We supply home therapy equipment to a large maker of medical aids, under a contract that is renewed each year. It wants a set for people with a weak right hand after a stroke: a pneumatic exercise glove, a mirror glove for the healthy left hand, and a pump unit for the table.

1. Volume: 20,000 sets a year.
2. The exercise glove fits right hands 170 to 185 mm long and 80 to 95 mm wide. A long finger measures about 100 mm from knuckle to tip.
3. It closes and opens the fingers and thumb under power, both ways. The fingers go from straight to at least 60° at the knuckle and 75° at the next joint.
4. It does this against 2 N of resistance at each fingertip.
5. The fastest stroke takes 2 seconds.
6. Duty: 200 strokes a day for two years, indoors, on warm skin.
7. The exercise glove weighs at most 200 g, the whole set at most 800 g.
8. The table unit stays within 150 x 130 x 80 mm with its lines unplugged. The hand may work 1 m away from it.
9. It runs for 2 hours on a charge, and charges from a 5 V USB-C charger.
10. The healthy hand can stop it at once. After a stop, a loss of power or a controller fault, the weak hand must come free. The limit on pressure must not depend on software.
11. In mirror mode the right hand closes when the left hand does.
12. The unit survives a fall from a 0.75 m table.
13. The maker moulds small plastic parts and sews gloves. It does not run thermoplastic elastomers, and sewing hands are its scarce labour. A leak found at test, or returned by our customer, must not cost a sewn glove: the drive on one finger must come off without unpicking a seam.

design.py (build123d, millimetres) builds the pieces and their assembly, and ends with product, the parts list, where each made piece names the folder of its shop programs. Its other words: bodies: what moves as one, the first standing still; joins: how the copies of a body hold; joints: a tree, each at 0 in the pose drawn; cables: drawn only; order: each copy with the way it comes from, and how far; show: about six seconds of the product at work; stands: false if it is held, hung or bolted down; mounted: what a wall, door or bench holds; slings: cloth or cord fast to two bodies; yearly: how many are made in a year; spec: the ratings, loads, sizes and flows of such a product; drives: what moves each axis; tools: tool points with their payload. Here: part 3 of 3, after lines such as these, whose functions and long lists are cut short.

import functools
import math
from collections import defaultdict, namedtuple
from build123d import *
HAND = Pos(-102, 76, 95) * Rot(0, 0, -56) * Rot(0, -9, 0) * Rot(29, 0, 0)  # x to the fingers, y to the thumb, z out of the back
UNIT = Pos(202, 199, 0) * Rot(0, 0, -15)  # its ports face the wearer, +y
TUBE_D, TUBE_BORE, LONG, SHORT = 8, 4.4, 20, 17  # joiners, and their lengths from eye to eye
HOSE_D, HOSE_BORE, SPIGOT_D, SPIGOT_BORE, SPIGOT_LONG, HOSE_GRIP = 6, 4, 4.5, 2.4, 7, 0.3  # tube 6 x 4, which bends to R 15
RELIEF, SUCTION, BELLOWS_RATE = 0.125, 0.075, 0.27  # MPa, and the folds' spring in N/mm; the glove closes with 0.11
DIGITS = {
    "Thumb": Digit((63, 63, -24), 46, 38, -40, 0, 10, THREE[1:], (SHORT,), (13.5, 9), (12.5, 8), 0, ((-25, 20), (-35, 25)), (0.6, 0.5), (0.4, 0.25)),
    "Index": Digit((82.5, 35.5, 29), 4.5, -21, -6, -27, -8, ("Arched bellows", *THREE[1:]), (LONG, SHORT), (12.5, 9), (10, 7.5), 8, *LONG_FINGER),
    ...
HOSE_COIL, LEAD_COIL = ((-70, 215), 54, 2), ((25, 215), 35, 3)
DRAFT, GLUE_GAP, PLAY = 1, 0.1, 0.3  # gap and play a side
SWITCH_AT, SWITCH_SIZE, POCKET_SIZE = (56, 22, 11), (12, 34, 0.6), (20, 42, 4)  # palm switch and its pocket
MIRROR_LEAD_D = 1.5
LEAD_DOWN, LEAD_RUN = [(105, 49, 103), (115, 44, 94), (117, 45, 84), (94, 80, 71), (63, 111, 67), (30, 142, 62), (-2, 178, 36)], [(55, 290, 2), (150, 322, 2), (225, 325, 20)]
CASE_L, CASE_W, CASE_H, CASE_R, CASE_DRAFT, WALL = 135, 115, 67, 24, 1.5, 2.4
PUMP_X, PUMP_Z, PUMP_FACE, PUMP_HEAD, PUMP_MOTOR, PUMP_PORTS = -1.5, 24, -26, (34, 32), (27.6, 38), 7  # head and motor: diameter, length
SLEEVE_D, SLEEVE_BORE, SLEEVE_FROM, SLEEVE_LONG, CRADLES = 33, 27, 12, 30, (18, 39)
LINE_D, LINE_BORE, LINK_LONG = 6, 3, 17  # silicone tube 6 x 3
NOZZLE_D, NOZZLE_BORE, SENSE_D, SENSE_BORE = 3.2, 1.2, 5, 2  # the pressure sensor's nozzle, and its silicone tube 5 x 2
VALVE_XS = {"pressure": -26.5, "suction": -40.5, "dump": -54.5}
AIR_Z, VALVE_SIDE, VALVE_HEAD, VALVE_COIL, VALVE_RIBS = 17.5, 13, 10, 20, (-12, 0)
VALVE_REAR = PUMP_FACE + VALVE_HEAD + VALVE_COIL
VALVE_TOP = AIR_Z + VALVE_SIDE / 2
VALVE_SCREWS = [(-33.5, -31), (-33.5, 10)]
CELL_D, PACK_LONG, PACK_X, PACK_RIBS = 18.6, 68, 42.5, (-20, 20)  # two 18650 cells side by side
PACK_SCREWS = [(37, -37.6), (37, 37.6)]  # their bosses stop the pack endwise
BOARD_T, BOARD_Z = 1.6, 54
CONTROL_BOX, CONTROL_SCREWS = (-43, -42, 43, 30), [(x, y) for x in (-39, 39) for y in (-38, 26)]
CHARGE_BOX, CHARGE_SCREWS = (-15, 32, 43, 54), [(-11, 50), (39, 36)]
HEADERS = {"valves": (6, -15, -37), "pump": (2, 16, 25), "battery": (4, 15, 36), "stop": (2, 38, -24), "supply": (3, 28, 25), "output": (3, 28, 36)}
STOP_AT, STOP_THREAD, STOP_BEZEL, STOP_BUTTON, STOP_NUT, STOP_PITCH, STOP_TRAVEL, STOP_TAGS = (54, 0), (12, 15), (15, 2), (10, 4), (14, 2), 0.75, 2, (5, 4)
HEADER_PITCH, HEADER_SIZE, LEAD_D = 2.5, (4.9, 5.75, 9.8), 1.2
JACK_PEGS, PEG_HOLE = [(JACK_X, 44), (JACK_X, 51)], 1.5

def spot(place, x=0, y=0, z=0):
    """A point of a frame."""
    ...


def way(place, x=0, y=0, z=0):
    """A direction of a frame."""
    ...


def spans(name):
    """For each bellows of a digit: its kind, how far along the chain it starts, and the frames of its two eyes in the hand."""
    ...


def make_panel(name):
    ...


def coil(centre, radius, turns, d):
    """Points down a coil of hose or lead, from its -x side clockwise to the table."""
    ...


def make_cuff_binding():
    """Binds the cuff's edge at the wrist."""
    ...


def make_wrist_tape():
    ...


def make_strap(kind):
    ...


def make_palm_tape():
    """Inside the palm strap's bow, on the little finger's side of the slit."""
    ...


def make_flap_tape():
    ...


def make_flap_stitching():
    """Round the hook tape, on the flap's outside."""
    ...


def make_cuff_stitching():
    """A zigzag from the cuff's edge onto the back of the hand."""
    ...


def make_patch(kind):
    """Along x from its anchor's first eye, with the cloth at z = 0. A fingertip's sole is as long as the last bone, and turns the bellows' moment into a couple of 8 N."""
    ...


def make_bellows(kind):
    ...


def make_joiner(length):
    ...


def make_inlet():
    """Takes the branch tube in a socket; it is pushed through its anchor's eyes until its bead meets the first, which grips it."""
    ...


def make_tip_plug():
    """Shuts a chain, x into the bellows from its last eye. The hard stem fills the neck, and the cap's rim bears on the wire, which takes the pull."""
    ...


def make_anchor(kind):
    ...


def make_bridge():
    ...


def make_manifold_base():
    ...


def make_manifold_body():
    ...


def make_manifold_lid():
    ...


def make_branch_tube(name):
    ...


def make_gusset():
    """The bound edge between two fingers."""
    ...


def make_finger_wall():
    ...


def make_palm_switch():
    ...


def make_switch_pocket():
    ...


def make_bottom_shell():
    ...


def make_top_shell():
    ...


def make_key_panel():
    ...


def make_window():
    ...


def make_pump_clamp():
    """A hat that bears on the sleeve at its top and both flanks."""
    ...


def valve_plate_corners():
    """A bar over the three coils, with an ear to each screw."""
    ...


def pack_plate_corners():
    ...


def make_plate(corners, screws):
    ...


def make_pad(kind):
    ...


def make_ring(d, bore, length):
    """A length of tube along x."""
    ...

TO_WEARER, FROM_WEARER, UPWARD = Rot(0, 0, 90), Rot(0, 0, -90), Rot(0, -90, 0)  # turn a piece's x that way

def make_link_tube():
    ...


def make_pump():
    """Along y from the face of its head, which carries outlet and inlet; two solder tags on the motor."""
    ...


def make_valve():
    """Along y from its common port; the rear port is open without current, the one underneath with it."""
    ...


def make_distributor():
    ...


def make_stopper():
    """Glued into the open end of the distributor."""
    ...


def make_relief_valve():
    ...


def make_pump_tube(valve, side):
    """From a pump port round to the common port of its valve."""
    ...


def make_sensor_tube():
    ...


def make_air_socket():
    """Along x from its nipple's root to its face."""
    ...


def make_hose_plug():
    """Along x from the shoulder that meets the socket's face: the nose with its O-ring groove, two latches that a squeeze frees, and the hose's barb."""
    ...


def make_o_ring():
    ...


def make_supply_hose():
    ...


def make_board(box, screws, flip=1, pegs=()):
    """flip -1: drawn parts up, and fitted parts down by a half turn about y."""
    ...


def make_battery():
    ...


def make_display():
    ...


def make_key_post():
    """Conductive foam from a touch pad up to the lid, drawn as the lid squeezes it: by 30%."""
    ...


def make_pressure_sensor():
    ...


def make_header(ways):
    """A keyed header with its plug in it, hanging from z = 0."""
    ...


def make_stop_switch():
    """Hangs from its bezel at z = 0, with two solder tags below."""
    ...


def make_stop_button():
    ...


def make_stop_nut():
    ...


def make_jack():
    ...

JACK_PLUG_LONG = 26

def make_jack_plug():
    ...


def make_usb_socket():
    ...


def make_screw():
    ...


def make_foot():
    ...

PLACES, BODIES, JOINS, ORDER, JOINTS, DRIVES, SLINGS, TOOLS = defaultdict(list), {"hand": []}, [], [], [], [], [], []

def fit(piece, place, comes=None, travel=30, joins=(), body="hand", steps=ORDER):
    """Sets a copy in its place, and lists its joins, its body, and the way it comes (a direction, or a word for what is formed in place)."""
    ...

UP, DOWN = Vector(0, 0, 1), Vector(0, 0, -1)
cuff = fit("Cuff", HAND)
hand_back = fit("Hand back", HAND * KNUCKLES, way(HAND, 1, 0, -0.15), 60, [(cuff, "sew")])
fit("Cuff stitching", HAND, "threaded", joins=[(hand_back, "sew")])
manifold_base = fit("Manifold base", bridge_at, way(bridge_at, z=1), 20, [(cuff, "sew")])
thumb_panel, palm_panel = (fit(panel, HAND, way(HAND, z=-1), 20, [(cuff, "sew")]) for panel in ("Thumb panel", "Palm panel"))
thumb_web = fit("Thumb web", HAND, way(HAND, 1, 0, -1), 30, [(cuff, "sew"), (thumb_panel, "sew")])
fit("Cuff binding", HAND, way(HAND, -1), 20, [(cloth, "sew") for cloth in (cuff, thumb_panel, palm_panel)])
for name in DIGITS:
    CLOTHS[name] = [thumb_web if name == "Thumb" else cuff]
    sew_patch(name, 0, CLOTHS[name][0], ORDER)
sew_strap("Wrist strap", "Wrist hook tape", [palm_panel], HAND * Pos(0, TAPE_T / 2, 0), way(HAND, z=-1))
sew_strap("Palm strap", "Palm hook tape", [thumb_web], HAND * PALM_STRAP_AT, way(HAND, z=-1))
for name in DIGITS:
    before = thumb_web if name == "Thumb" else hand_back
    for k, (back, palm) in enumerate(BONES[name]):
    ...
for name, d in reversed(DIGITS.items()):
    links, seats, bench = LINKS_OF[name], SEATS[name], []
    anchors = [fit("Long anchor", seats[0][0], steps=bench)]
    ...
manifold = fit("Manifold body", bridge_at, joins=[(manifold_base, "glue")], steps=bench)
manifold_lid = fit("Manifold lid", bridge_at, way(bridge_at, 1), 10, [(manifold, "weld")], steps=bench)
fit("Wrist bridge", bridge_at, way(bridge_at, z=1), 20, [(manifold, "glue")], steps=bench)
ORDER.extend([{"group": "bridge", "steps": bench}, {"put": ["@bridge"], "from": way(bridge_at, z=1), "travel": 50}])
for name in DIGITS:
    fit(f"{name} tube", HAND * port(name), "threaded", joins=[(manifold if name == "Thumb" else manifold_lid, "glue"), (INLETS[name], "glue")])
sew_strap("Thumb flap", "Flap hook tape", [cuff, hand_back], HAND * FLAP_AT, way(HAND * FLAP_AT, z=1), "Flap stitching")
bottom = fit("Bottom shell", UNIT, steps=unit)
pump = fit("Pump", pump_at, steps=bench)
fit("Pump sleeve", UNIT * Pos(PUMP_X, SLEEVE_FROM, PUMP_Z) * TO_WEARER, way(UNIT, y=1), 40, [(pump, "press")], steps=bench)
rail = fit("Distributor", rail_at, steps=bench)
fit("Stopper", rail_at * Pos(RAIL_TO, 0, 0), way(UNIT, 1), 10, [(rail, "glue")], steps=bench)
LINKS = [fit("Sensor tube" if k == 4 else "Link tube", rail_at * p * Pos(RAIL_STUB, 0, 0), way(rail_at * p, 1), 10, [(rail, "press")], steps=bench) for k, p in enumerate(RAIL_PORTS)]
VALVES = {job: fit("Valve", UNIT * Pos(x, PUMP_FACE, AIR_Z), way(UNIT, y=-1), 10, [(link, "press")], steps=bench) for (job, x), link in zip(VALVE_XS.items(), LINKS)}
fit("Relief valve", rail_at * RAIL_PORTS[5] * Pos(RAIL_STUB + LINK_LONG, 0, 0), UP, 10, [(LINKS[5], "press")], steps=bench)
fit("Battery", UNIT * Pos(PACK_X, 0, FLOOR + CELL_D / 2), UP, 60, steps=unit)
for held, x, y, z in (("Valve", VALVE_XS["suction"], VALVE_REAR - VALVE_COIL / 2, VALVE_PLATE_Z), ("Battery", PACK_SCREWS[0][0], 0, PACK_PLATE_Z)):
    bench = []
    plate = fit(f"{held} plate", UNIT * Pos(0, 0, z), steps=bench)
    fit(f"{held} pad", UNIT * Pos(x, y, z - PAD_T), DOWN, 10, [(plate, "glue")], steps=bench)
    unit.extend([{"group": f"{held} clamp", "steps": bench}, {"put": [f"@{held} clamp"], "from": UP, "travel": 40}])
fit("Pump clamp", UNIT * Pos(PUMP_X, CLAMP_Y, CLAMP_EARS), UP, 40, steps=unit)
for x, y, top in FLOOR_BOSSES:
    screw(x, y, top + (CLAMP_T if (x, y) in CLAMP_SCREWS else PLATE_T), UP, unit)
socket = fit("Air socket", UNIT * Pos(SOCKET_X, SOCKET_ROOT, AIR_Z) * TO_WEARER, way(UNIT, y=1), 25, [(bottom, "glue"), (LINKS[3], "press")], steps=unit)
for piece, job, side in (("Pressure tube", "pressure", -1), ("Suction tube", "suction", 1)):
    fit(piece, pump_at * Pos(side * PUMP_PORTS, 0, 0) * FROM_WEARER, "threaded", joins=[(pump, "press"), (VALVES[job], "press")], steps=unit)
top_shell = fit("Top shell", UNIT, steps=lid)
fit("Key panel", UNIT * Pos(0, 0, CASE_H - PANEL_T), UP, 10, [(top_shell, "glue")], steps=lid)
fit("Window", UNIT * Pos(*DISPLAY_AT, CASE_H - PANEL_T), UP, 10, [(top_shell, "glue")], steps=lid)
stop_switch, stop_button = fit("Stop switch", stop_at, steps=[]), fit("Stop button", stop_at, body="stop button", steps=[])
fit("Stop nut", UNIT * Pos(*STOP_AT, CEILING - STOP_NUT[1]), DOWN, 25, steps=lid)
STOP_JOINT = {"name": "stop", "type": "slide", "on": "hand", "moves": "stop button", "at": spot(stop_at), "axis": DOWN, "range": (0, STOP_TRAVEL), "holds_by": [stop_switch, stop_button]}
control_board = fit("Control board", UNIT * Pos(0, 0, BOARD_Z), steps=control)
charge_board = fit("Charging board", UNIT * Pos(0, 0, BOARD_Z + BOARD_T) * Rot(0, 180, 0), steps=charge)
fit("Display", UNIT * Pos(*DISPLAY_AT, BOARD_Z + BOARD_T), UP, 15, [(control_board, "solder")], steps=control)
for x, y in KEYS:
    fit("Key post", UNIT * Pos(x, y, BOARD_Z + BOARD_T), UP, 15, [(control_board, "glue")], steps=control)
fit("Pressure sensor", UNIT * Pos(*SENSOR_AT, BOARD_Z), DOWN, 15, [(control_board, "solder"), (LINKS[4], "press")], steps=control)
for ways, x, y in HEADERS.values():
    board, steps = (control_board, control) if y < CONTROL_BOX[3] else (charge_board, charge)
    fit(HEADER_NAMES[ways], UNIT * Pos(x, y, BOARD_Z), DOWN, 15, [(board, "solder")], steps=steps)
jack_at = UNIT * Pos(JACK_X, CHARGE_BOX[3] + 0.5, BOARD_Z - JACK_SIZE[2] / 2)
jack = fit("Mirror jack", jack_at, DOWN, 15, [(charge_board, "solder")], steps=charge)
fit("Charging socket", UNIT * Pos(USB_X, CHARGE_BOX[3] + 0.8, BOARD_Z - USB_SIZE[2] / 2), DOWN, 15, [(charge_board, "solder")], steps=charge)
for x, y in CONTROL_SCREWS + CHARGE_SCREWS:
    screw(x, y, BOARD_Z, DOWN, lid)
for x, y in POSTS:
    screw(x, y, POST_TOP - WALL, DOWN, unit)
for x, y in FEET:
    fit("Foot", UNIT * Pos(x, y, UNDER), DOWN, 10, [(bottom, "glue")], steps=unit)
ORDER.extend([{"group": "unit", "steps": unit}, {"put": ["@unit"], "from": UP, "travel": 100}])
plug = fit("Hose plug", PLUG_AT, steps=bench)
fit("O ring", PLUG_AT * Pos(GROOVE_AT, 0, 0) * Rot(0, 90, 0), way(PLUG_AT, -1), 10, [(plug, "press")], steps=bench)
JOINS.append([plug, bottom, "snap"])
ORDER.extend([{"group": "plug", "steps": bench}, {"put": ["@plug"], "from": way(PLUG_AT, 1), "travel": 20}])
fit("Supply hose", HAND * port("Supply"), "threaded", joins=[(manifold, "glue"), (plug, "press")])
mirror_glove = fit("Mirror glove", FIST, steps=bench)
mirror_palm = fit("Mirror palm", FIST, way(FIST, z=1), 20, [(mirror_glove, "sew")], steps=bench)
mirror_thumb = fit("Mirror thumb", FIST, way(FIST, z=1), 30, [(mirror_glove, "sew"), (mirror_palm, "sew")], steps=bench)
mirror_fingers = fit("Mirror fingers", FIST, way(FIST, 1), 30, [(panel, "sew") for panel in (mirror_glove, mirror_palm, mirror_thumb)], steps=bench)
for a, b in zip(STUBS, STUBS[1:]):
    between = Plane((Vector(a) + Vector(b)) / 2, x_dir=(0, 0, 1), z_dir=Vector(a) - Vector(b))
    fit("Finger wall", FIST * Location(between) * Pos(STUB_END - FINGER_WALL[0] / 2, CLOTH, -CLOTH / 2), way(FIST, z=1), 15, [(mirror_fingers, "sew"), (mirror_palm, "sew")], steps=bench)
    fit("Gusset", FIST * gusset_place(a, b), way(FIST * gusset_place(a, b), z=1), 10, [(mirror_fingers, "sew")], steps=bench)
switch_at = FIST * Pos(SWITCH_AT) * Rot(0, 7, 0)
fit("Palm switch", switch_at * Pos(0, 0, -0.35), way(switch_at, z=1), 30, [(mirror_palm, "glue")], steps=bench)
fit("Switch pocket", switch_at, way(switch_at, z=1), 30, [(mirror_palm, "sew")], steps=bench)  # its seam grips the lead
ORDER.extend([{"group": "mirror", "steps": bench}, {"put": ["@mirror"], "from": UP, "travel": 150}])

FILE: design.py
fit("Jack plug", jack_at * TO_WEARER, way(UNIT, y=1), 20, [(jack, "press")])  # held by the jack's contact springs


def copies(piece, shape):
    return [place * shape for place in PLACES[piece]]


if __name__ == "__main__":
    assembly = Compound(children=[
        *copies("Cuff", make_panel("Cuff")),  # Cuff
        *copies("Thumb panel", make_panel("Thumb panel")),  # Thumb panel
        *copies("Thumb web", make_panel("Thumb web")),  # Thumb web
        *copies("Palm panel", make_panel("Palm panel")),  # Palm panel
        *copies("Cuff stitching", make_cuff_stitching()),  # Cuff stitching
        *copies("Flap stitching", make_flap_stitching()),  # Flap stitching
        *copies("Cuff binding", make_cuff_binding()),  # Cuff binding
        *copies("Wrist strap", make_panel("Wrist strap")),  # Wrist strap
        *copies("Wrist hook tape", make_wrist_tape()),  # Wrist hook tape
        *copies("Palm hook tape", make_palm_tape()),  # Palm hook tape
        *copies("Flap hook tape", make_flap_tape()),  # Flap hook tape
        *copies("Palm strap", make_strap("Palm strap")),  # Palm strap
        *copies("Hand back", make_panel("Hand back")),  # Hand back
        *copies("Thumb flap", make_strap("Thumb flap")),  # Thumb flap
        *copies("Thumb sleeve", make_panel("Thumb sleeve")),  # Thumb sleeve
        *copies("Thumb loop", make_panel("Thumb loop")),  # Thumb loop
        *copies("Thumb pocket", make_panel("Thumb pocket")),  # Thumb pocket
        *copies("Thumb pad", make_panel("Thumb pad")),  # Thumb pad
        *copies("Index strip", make_panel("Index strip")),  # Index strip
        *copies("Index sleeve", make_panel("Index sleeve")),  # Index sleeve
        *copies("Index loop", make_panel("Index loop")),  # Index loop
        *copies("Index pocket", make_panel("Index pocket")),  # Index pocket
        *copies("Index pad", make_panel("Index pad")),  # Index pad
        *copies("Middle strip", make_panel("Middle strip")),  # Middle strip
        *copies("Middle sleeve", make_panel("Middle sleeve")),  # Middle sleeve
        *copies("Middle loop", make_panel("Middle loop")),  # Middle loop
        *copies("Middle pocket", make_panel("Middle pocket")),  # Middle pocket
        *copies("Middle pad", make_panel("Middle pad")),  # Middle pad
        *copies("Ring strip", make_panel("Ring strip")),  # Ring strip
        *copies("Ring sleeve", make_panel("Ring sleeve")),  # Ring sleeve
        *copies("Ring loop", make_panel("Ring loop")),  # Ring loop
        *copies("Ring pocket", make_panel("Ring pocket")),  # Ring pocket
        *copies("Ring pad", make_panel("Ring pad")),  # Ring pad
        *copies("Little strip", make_panel("Little strip")),  # Little strip
        *copies("Little pocket", make_panel("Little pocket")),  # Little pocket
        *copies("Little pad", make_panel("Little pad")),  # Little pad
        *copies("Joint bellows", make_bellows("Joint bellows")),  # Joint bellows
        *copies("Arched bellows", make_bellows("Arched bellows")),  # Arched bellows
        *copies("Tip bellows", make_bellows("Tip bellows")),  # Tip bellows
        *copies("Inlet fitting", make_inlet()),  # Inlet fitting
        *copies("Long joiner", make_joiner(LONG)),  # Long joiner
        *copies("Short joiner", make_joiner(SHORT)),  # Short joiner
        *copies("Tip plug", make_tip_plug()),  # Tip plug
        *copies("Long anchor", make_anchor("Long anchor")),  # Long anchor
        *copies("Short anchor", make_anchor("Short anchor")),  # Short anchor
        *copies("Tip anchor", make_anchor("Tip anchor")),  # Tip anchor
        *copies("Nail anchor", make_anchor("Nail anchor")),  # Nail anchor
        *copies("Long patch", make_patch("Long patch")),  # Long patch
        *copies("Finger patch", make_patch("Finger patch")),  # Finger patch
        *copies("Tip patch", make_patch("Tip patch")),  # Tip patch
        *copies("Nail patch", make_patch("Nail patch")),  # Nail patch
        *copies("Cuff patch", make_patch("Cuff patch")),  # Cuff patch
        *copies("Manifold base", make_manifold_base()),  # Manifold base
        *copies("Manifold body", make_manifold_body()),  # Manifold body
        *copies("Manifold lid", make_manifold_lid()),  # Manifold lid
        *copies("Wrist bridge", make_bridge()),  # Wrist bridge
        *copies("Thumb tube", make_branch_tube("Thumb")),  # Thumb tube
        *copies("Index tube", make_branch_tube("Index")),  # Index tube
        *copies("Middle tube", make_branch_tube("Middle")),  # Middle tube
        *copies("Ring tube", make_branch_tube("Ring")),  # Ring tube
        *copies("Little tube", make_branch_tube("Little")),  # Little tube
        *copies("Supply hose", make_supply_hose()),  # Supply hose
        *copies("Hose plug", make_hose_plug()),  # Hose plug
        *copies("O ring", make_o_ring()),  # O ring
        *copies("Mirror glove", make_panel("Mirror glove")),  # Mirror glove
        *copies("Mirror palm", make_panel("Mirror palm")),  # Mirror palm
        *copies("Mirror thumb", make_panel("Mirror thumb")),  # Mirror thumb
        *copies("Mirror fingers", make_panel("Mirror fingers")),  # Mirror fingers
        *copies("Finger wall", make_finger_wall()),  # Finger wall
        *copies("Gusset", make_gusset()),  # Gusset
        *copies("Switch pocket", make_switch_pocket()),  # Switch pocket
        *copies("Palm switch", make_palm_switch()),  # Palm switch
        *copies("Jack plug", make_jack_plug()),  # Jack plug
        *copies("Bottom shell", make_bottom_shell()),  # Bottom shell
        *copies("Top shell", make_top_shell()),  # Top shell
        *copies("Key panel", make_key_panel()),  # Key panel
        *copies("Window", make_window()),  # Window
        *copies("Pump", make_pump()),  # Pump
        *copies("Pump sleeve", make_ring(SLEEVE_D, SLEEVE_BORE, SLEEVE_LONG)),  # Pump sleeve
        *copies("Pump clamp", make_pump_clamp()),  # Pump clamp
        *copies("Valve", make_valve()),  # Valve
        *copies("Valve plate", make_plate(valve_plate_corners(), VALVE_SCREWS)),  # Valve plate
        *copies("Valve pad", make_pad("Valve pad")),  # Valve pad
        *copies("Distributor", make_distributor()),  # Distributor
        *copies("Stopper", make_stopper()),  # Stopper
        *copies("Relief valve", make_relief_valve()),  # Relief valve
        *copies("Link tube", make_link_tube()),  # Link tube
        *copies("Sensor tube", make_sensor_tube()),  # Sensor tube
        *copies("Pressure tube", make_pump_tube("pressure", -1)),  # Pressure tube
        *copies("Suction tube", make_pump_tube("suction", 1)),  # Suction tube
        *copies("Air socket", make_air_socket()),  # Air socket
        *copies("Battery", make_battery()),  # Battery
        *copies("Battery pad", make_pad("Battery pad")),  # Battery pad
        *copies("Battery plate", make_plate(pack_plate_corners(), PACK_SCREWS)),  # Battery plate
        *copies("Control board", make_board(CONTROL_BOX, CONTROL_SCREWS)),  # Control board
        *copies("Charging board", make_board(CHARGE_BOX, CHARGE_SCREWS, -1, JACK_PEGS)),  # Charging board
        *copies("Display", make_display()),  # Display
        *copies("Key post", make_key_post()),  # Key post
        *copies("Pressure sensor", make_pressure_sensor()),  # Pressure sensor
        *copies("Two way header", make_header(2)),  # Two way header
        *copies("Three way header", make_header(3)),  # Three way header
        *copies("Four way header", make_header(4)),  # Four way header
        *copies("Six way header", make_header(6)),  # Six way header
        *copies("Stop switch", make_stop_switch()),  # Stop switch
        *copies("Stop button", make_stop_button()),  # Stop button
        *copies("Stop nut", make_stop_nut()),  # Stop nut
        *copies("Mirror jack", make_jack()),  # Mirror jack
        *copies("Charging socket", make_usb_socket()),  # Charging socket
        *copies("Screw", make_screw()),  # Screw
        *copies("Foot", make_foot()),  # Foot
    ])


def made(name, material, finish, **more):
    return {name: {"folder": name.lower().replace(" ", "_"), "material": material, "finish": finish, **more}}


def bought(name, what, material, finish, **more):
    return {name: {"bought": what, "material": material, "finish": finish, **more}}


ORANGE, BLACK_CLOTH, GLOSS_BLACK, PATCH_GREY = "#f9a63c fabric", "#17171b fabric", "#121216 plastic", "#2b2d35 plastic"
HOOK_TAPE, STOP_SWITCH = "sew-on nylon hook tape, cut to size", "latching push button switch, 12 mm, 3 A 24 V DC"
PIECES = [
    made("Cuff", "fabric", BLACK_CLOTH),  # the gloves' cloth is foam rubber faced with jersey
    made("Thumb panel", "fabric", BLACK_CLOTH),
    made("Thumb web", "fabric", BLACK_CLOTH),
    made("Palm panel", "fabric", BLACK_CLOTH),
    bought("Cuff binding", "elastic binding tape, cut to length", "fabric", BLACK_CLOTH),
    bought("Cuff stitching", "polyester sewing thread", "fabric", BLACK_CLOTH),
    bought("Flap stitching", "polyester sewing thread", "fabric", ORANGE),
    made("Wrist strap", "fabric", BLACK_CLOTH),
    bought("Wrist hook tape", HOOK_TAPE, "fabric", BLACK_CLOTH),
    bought("Palm hook tape", HOOK_TAPE, "fabric", BLACK_CLOTH),
    bought("Flap hook tape", HOOK_TAPE, "fabric", BLACK_CLOTH),
    made("Palm strap", "fabric", BLACK_CLOTH),
    made("Hand back", "fabric", ORANGE),
    made("Thumb flap", "fabric", ORANGE),
    made("Thumb sleeve", "fabric", ORANGE),
    made("Thumb loop", "fabric", ORANGE),
    made("Thumb pocket", "fabric", ORANGE),
    made("Thumb pad", "fabric", ORANGE),
    made("Index strip", "fabric", ORANGE),
    made("Index sleeve", "fabric", ORANGE),
    made("Index loop", "fabric", ORANGE),
    made("Index pocket", "fabric", ORANGE),
    made("Index pad", "fabric", ORANGE),
    made("Middle strip", "fabric", ORANGE),
    made("Middle sleeve", "fabric", ORANGE),
    made("Middle loop", "fabric", ORANGE),
    made("Middle pocket", "fabric", ORANGE),
    made("Middle pad", "fabric", ORANGE),
    made("Ring strip", "fabric", ORANGE),
    made("Ring sleeve", "fabric", ORANGE),
    made("Ring loop", "fabric", ORANGE),
    made("Ring pocket", "fabric", ORANGE),
    made("Ring pad", "fabric", ORANGE),
    made("Little strip", "fabric", ORANGE),
    made("Little pocket", "fabric", ORANGE),
    made("Little pad", "fabric", ORANGE),
    made("Joint bellows", "PVC", GLOSS_BLACK, flexible=True),
    made("Arched bellows", "PVC", GLOSS_BLACK, flexible=True),

    made("Tip bellows", "PVC", GLOSS_BLACK, flexible=True),
    made("Inlet fitting", "PVC", GLOSS_BLACK),  # hard, like the joiners
    made("Long joiner", "PVC", GLOSS_BLACK),
    made("Short joiner", "PVC", GLOSS_BLACK),
    made("Tip plug", "PVC", GLOSS_BLACK),
    made("Long anchor", "stainless spring steel 301", "stainless steel"),
    made("Short anchor", "stainless spring steel 301", "stainless steel"),
    made("Tip anchor", "stainless spring steel 301", "stainless steel"),
    made("Nail anchor", "stainless spring steel 301", "stainless steel"),
    made("Long patch", "acetal (POM)", PATCH_GREY),
    made("Finger patch", "acetal (POM)", PATCH_GREY),
    made("Tip patch", "acetal (POM)", PATCH_GREY),
    made("Nail patch", "acetal (POM)", PATCH_GREY),
    made("Cuff patch", "acetal (POM)", PATCH_GREY),
    made("Manifold base", "ABS", GLOSS_BLACK),
    made("Manifold body", "ABS", GLOSS_BLACK),
    made("Manifold lid", "ABS", GLOSS_BLACK),
    made("Wrist bridge", "ABS", "#40434f plastic"),
    bought("Thumb tube", "polyurethane tube 6 x 4, cut to length", "TPU", GLOSS_BLACK, tube=HOSE_D),
    bought("Index tube", "polyurethane tube 6 x 4, cut to length", "TPU", GLOSS_BLACK, tube=HOSE_D),
    bought("Middle tube", "polyurethane tube 6 x 4, cut to length", "TPU", GLOSS_BLACK, tube=HOSE_D),
    bought("Ring tube", "polyurethane tube 6 x 4, cut to length", "TPU", GLOSS_BLACK, tube=HOSE_D),
    bought("Little tube", "polyurethane tube 6 x 4, cut to length", "TPU", GLOSS_BLACK, tube=HOSE_D),
    bought("Supply hose", "polyurethane tube 6 x 4, cut to length", "TPU", GLOSS_BLACK, tube=HOSE_D),
    made("Hose plug", "acetal (POM)", "white plastic"),
    {"O ring": {"bought": "ORING 5x2"}},
    made("Mirror glove", "fabric", "#22222c fabric"),
    made("Mirror palm", "fabric", "#22222c fabric"),
    made("Mirror thumb", "fabric", "#22222c fabric"),
    made("Mirror fingers", "fabric", "#22222c fabric"),
    made("Finger wall", "fabric", "#22222c fabric"),
    made("Gusset", "fabric", "#77739a fabric"),
    made("Switch pocket", "fabric", "#22222c fabric"),
    bought("Palm switch", "membrane switch 34 x 12, normally open, 5 V", "PET", "grey plastic", grams=1),
    bought("Jack plug", "moulded 3.5 mm jack plug on a two-core lead", "PVC", "black plastic"),
    made("Bottom shell", "ABS", "white plastic"),
    made("Top shell", "ABS", "#2b2f36 plastic"),
    made("Key panel", "PC", "#15161a plastic"),
    made("Window", "PC", "clear"),
    bought("Pump", "two-stage diaphragm air pump with brushed motor, 7.4 V 6 W, 5 L/min, +130 and -80 kPa", "steel", "zinc steel", grams=130),
    made("Pump sleeve", "rubber EPDM", "black rubber"),
    made("Pump clamp", "galvanised steel DX51D", "zinc steel"),
    bought("Valve", "3/2 miniature solenoid air valve, 7.4 V 0.8 W", "steel", "zinc steel", grams=16),
    made("Valve plate", "galvanised steel DX51D", "zinc steel"),
    made("Valve pad", "foam", "black foam"),
    made("Distributor", "ABS", "white plastic"),
    made("Stopper", "ABS", "white plastic"),
    bought("Relief valve", "miniature air relief valve, 125 kPa", "PP", "blue plastic", grams=2),
    bought("Link tube", "silicone tube 6 x 3, cut to length", "silicone", "#d9dcd8 rubber", tube=LINE_D),
    bought("Sensor tube", "silicone tube 5 x 2, cut to length", "silicone", "#d9dcd8 rubber", tube=SENSE_D),
    bought("Pressure tube", "silicone tube 6 x 3, cut to length", "silicone", "#d9dcd8 rubber", tube=LINE_D),
    bought("Suction tube", "silicone tube 6 x 3, cut to length", "silicone", "#d9dcd8 rubber", tube=LINE_D),
    made("Air socket", "ABS", "white plastic"),
    bought("Battery", "lithium-ion battery pack 2S 18650, 7.4 V 3400 mAh, with protection circuit and thermistor", "PVC", "#2a62c4 plastic", grams=104),
    made("Battery pad", "foam", "black foam"),
    made("Battery plate", "galvanised steel DX51D", "zinc steel"),
    made("Control board", "FR4", "green plastic"),
    made("Charging board", "FR4", "green plastic"),
    bought("Display", "four-digit seven-segment LED display, 0.56 inch, common cathode", "PC", "black plastic", grams=8),
    bought("Key post", "conductive foam post for a touch key, 8 across and 12 long when free", "foam", "grey foam"),
    bought("Pressure sensor", "pressure sensor XGZP6847A, -100 to 200 kPa, 5 V", "PA6", "black plastic", grams=2),
    bought("Two way header", "JST XH header with plug, 2 ways, 3 A", "PA6", "white plastic"),
    bought("Three way header", "JST XH header with plug, 3 ways, 3 A", "PA6", "white plastic"),
    bought("Four way header", "JST XH header with plug, 4 ways, 3 A", "PA6", "white plastic"),
    bought("Six way header", "JST XH header with plug, 6 ways, 3 A", "PA6", "white plastic"),
    bought("Stop switch", STOP_SWITCH, "PA6", "black plastic", grams=4, threads=[{"male": True, "d": STOP_THREAD[0], "pitch": STOP_PITCH, "from": (0, 0, 0), "to": (0, 0, -STOP_THREAD[1])}]),
    bought("Stop button", STOP_SWITCH, "PA6", "red plastic"),
    bought("Stop nut", "thin panel nut M12 x 0.75", "brass", "nickel", threads=[{"male": False, "d": STOP_THREAD[0], "pitch": STOP_PITCH, "from": (0, 0, 0), "to": (0, 0, STOP_NUT[1])}]),
    bought("Mirror jack", "3.5 mm jack socket for boards", "PA6", "black plastic"),
    bought("Charging socket", "USB-C socket, 6 pins, 5 V 3 A", "stainless steel 304", "stainless steel"),
    {"Screw": {"bought": "TAPPING 2.9x9.5"}},
    {"Foot": {"bought": "FOOT 10x3"}},
]


def cable(d, colour, points, leaves, enters):
    """Through points, from the direction in which it leaves its first terminal to that in which it enters its last."""
    points = [Vector(p) for p in points]
    headings = [leaves, *[((b - a).normalized() + (c - b).normalized()).normalized() for a, b, c in zip(points, points[1:], points[2:])], enters]
    return {"d": d, "finish": f"{colour} plastic", "through": [["hand", p, h] for p, h in zip(points, headings)]}


def pin(header, number):
    """Where a lead leaves its plug, downward."""
    ways, x, y = HEADERS[header]
    return (x + (number - (ways + 1) / 2) * HEADER_PITCH, y, BOARD_Z - HEADER_SIZE[2])


def lead(colour, header, number, points, enters):
    """A 24 AWG lead in the pump unit, from a header's pin; those to the bottom shell reach the lid as it stands tipped open."""
    return cable(LEAD_D, colour, [spot(UNIT, *p) for p in (pin(header, number), *points)], DOWN, way(UNIT, *enters))


VALVE_PINS = {job: (2 * k + 1, 2 * k + 2) for k, job in enumerate(("dump", "suction", "pressure"))}


def valve_lead(job, pole):
    """The six leads lie one above the other along the case's end, and turn back to their valves; 130 to 170 long."""
    number = VALVE_PINS[job][pole]
    x, y, _ = pin("valves", number)
    z, tag = 39.5 - (LEAD_D + 0.2) * number, VALVE_XS[job] + (pole - 0.5) * HEADER_PITCH
    run = [(x - 7, y + 1, z), (-46, y + 4, z), (-58, -24, z), (-61, 0, z), (-56, 13, z), (tag + 4, 11, z), (tag + 1.5, -3, z), (tag, -13, z - 1), (tag, PUMP_FACE + 6, VALVE_TOP)]
    return lead(("red", "black")[pole], "valves", number, run, (0, -0.3, -1))


def stop_lead(number):
    """In a bow under the board's edge, up to a tag of the switch."""
    x, y, z = pin("stop", number)
    tag = (STOP_AT[0], STOP_AT[1] + (1.5 - number) * STOP_TAGS[0], CASE_H - STOP_THREAD[1] - STOP_TAGS[1])
    return lead("red", "stop", number, [(x + 3, y + 5, z - 6), (x + 10, tag[1] - 7, z - 5), tag], (0, 0, 1))


def pump_lead(number):
    """Forward beside the pump, and back over it to the motor's tags."""
    x, side = pin("pump", number)[0], 2 * number - 3
    loop = [(x + 1, 18, 37), (x, 2, 39), (PUMP_X + 9, -8 - side, 44), (PUMP_X - side, 4, 45), (PUMP_X - side * 2, 38, 45), (PUMP_X - side * 7, TAG_Y + 2, 36), (PUMP_X - side * 10, TAG_Y - 1, PUMP_Z + 1.4)]
    return lead(("red", "black")[number - 1], "pump", number, loop, (0, -0.3, -1))


def battery_lead(number):
    """In a bow over the pack, to its far end."""
    bow = [(17, 31, 36), (34, 14, 33), (45, -6, 33), (35, -24, 33), (23, -38, 30), (PACK_X - CELL_D, -42, 22), (PACK_X - CELL_D, -PACK_LONG / 2, 17)]
    return lead(("red", "black", "yellow", "yellow")[number - 1], "battery", number, [(x + (LEAD_D + PLAY) * number, y, z) for x, y, z in bow], (0, 1, 0))


def mirror_core(side):
    """One core of the twin lead from the palm switch to the jack plug."""
    run = [spot(switch_at, 0, -SWITCH_SIZE[1] / 2, 0), *LEAD_DOWN, *coil(*LEAD_COIL, 2 * MIRROR_LEAD_D), *LEAD_RUN, spot(jack_at, y=JACK_PLUG_LONG)]
    return cable(MIRROR_LEAD_D, "black", [Vector(p) + way(UNIT, side, 0, side) * MIRROR_LEAD_D / 2 for p in run], way(switch_at, 0, -1, 0.2), way(UNIT, y=-1))


# Rails: charger 5 V 2 A at the USB-C socket, to the boost charger on the charging board, to the battery at 8.4 V 1 A; a lamp shows the charge.
# CELLS: battery 7.4 V, up to 1.3 A, by four leads (plus, minus, and two of the thermistor) to the charging board, and through the fuse and the link to the control board.
# VBAT: CELLS after the stop switch, header "stop". It feeds the regulator and, through Q5, the pump and the valves, so nothing draws on the battery while the switch is open.
# +5V: regulator on the control board, 5 V 0.1 A, for controller, display, touch keys and pressure sensor, which sit on that board.
# Pump, 0.8 A: transistor Q1 with flyback diode, header "pump". Pressure, suction and dump valve, 0.11 A each: Q2 to Q4 with flyback diodes, header "valves".
# Watchdog: Q5 conducts only while the controller's pulses reach it through a capacitor. Within 0.5 s of the last one, pump and valves lose their current and the dump valve falls open.
# To close the hand, the suction and dump valves have current; to open it, the pressure and dump valves; to hold it, all three, and the pump stands.
# The controller stops the pump at +110 and -75 kPa, and the relief valve opens at 125. Its program is left out
# Palm switch: its lead, the mirror jack and the link's third core, to an input of the controller.
# Stop: the red button is the power switch too. Its contact opens VBAT whatever the controller does; the pump stands and the dump valve falls open.
# The vented glove keeps only the folds' spring, 0.9 N at a straight finger's tip.
TAG_Y = PUMP_FACE + PUMP_HEAD[1] + PUMP_MOTOR[1] + 4
CABLES = [
    *[valve_lead(job, pole) for job in VALVE_XS for pole in (0, 1)],
    *[stop_lead(number) for number in (1, 2)],
    *[pump_lead(number) for number in (1, 2)],
    *[battery_lead(number) for number in (1, 2, 3, 4)],
    *[lead(colour, "supply", n, [spot(Pos(pin("supply", n)), 0, 5.5, -5.5), pin("output", n)], (0, 0, 1)) for n, colour in ((1, "red"), (2, "black"), (3, "white"))],
    *[mirror_core(side) for side in (-1, 1)],
]

OPEN, CLOSED = ({j["name"]: j["range"][end] for j in JOINTS} for end in (0, 1))
HALF_CLOSED = dict.fromkeys(OPEN, 0)
VALVE_OUT = spot(UNIT, VALVE_XS["pressure"], VALVE_REAR + 3, AIR_Z)

product = {
    "name": "Pneumatic hand rehabilitation glove with mirror glove and pump unit",
    "yearly": 20000,
    "pieces": {name: piece for entry in PIECES for name, piece in entry.items()},
    "bodies": BODIES,
    "joins": JOINS,
    "joints": [*JOINTS, STOP_JOINT],
    "drives": DRIVES,
    "slings": SLINGS,
    "tools": TOOLS,
    "cables": CABLES,
    "order": ORDER,
    "show": [{"move": OPEN, "seconds": 1.4}, {"move": HALF_CLOSED, "seconds": 1.2}, {"move": CLOSED, "seconds": 1}, {"move": HALF_CLOSED, "seconds": 1}, {"move": OPEN, "seconds": 1.2}, {"move": HALF_CLOSED, "seconds": 1.2}],
    "stands": False,
    "mounted": [cuff, mirror_glove],  # worn on the two hands, while the pump unit stands on its feet
    "spec": {
        "grams": 724,
        "volts": 7.4,
        "watts": 9,
        "run_hours": 2,
        "flows": [{"of": "air", "bar": 10 * RELIEF, "in": VALVE_OUT, "out": spot(HAND * spans(name)[-1][3], -4), "bore": 2} for name in DIGITS],
    },
}
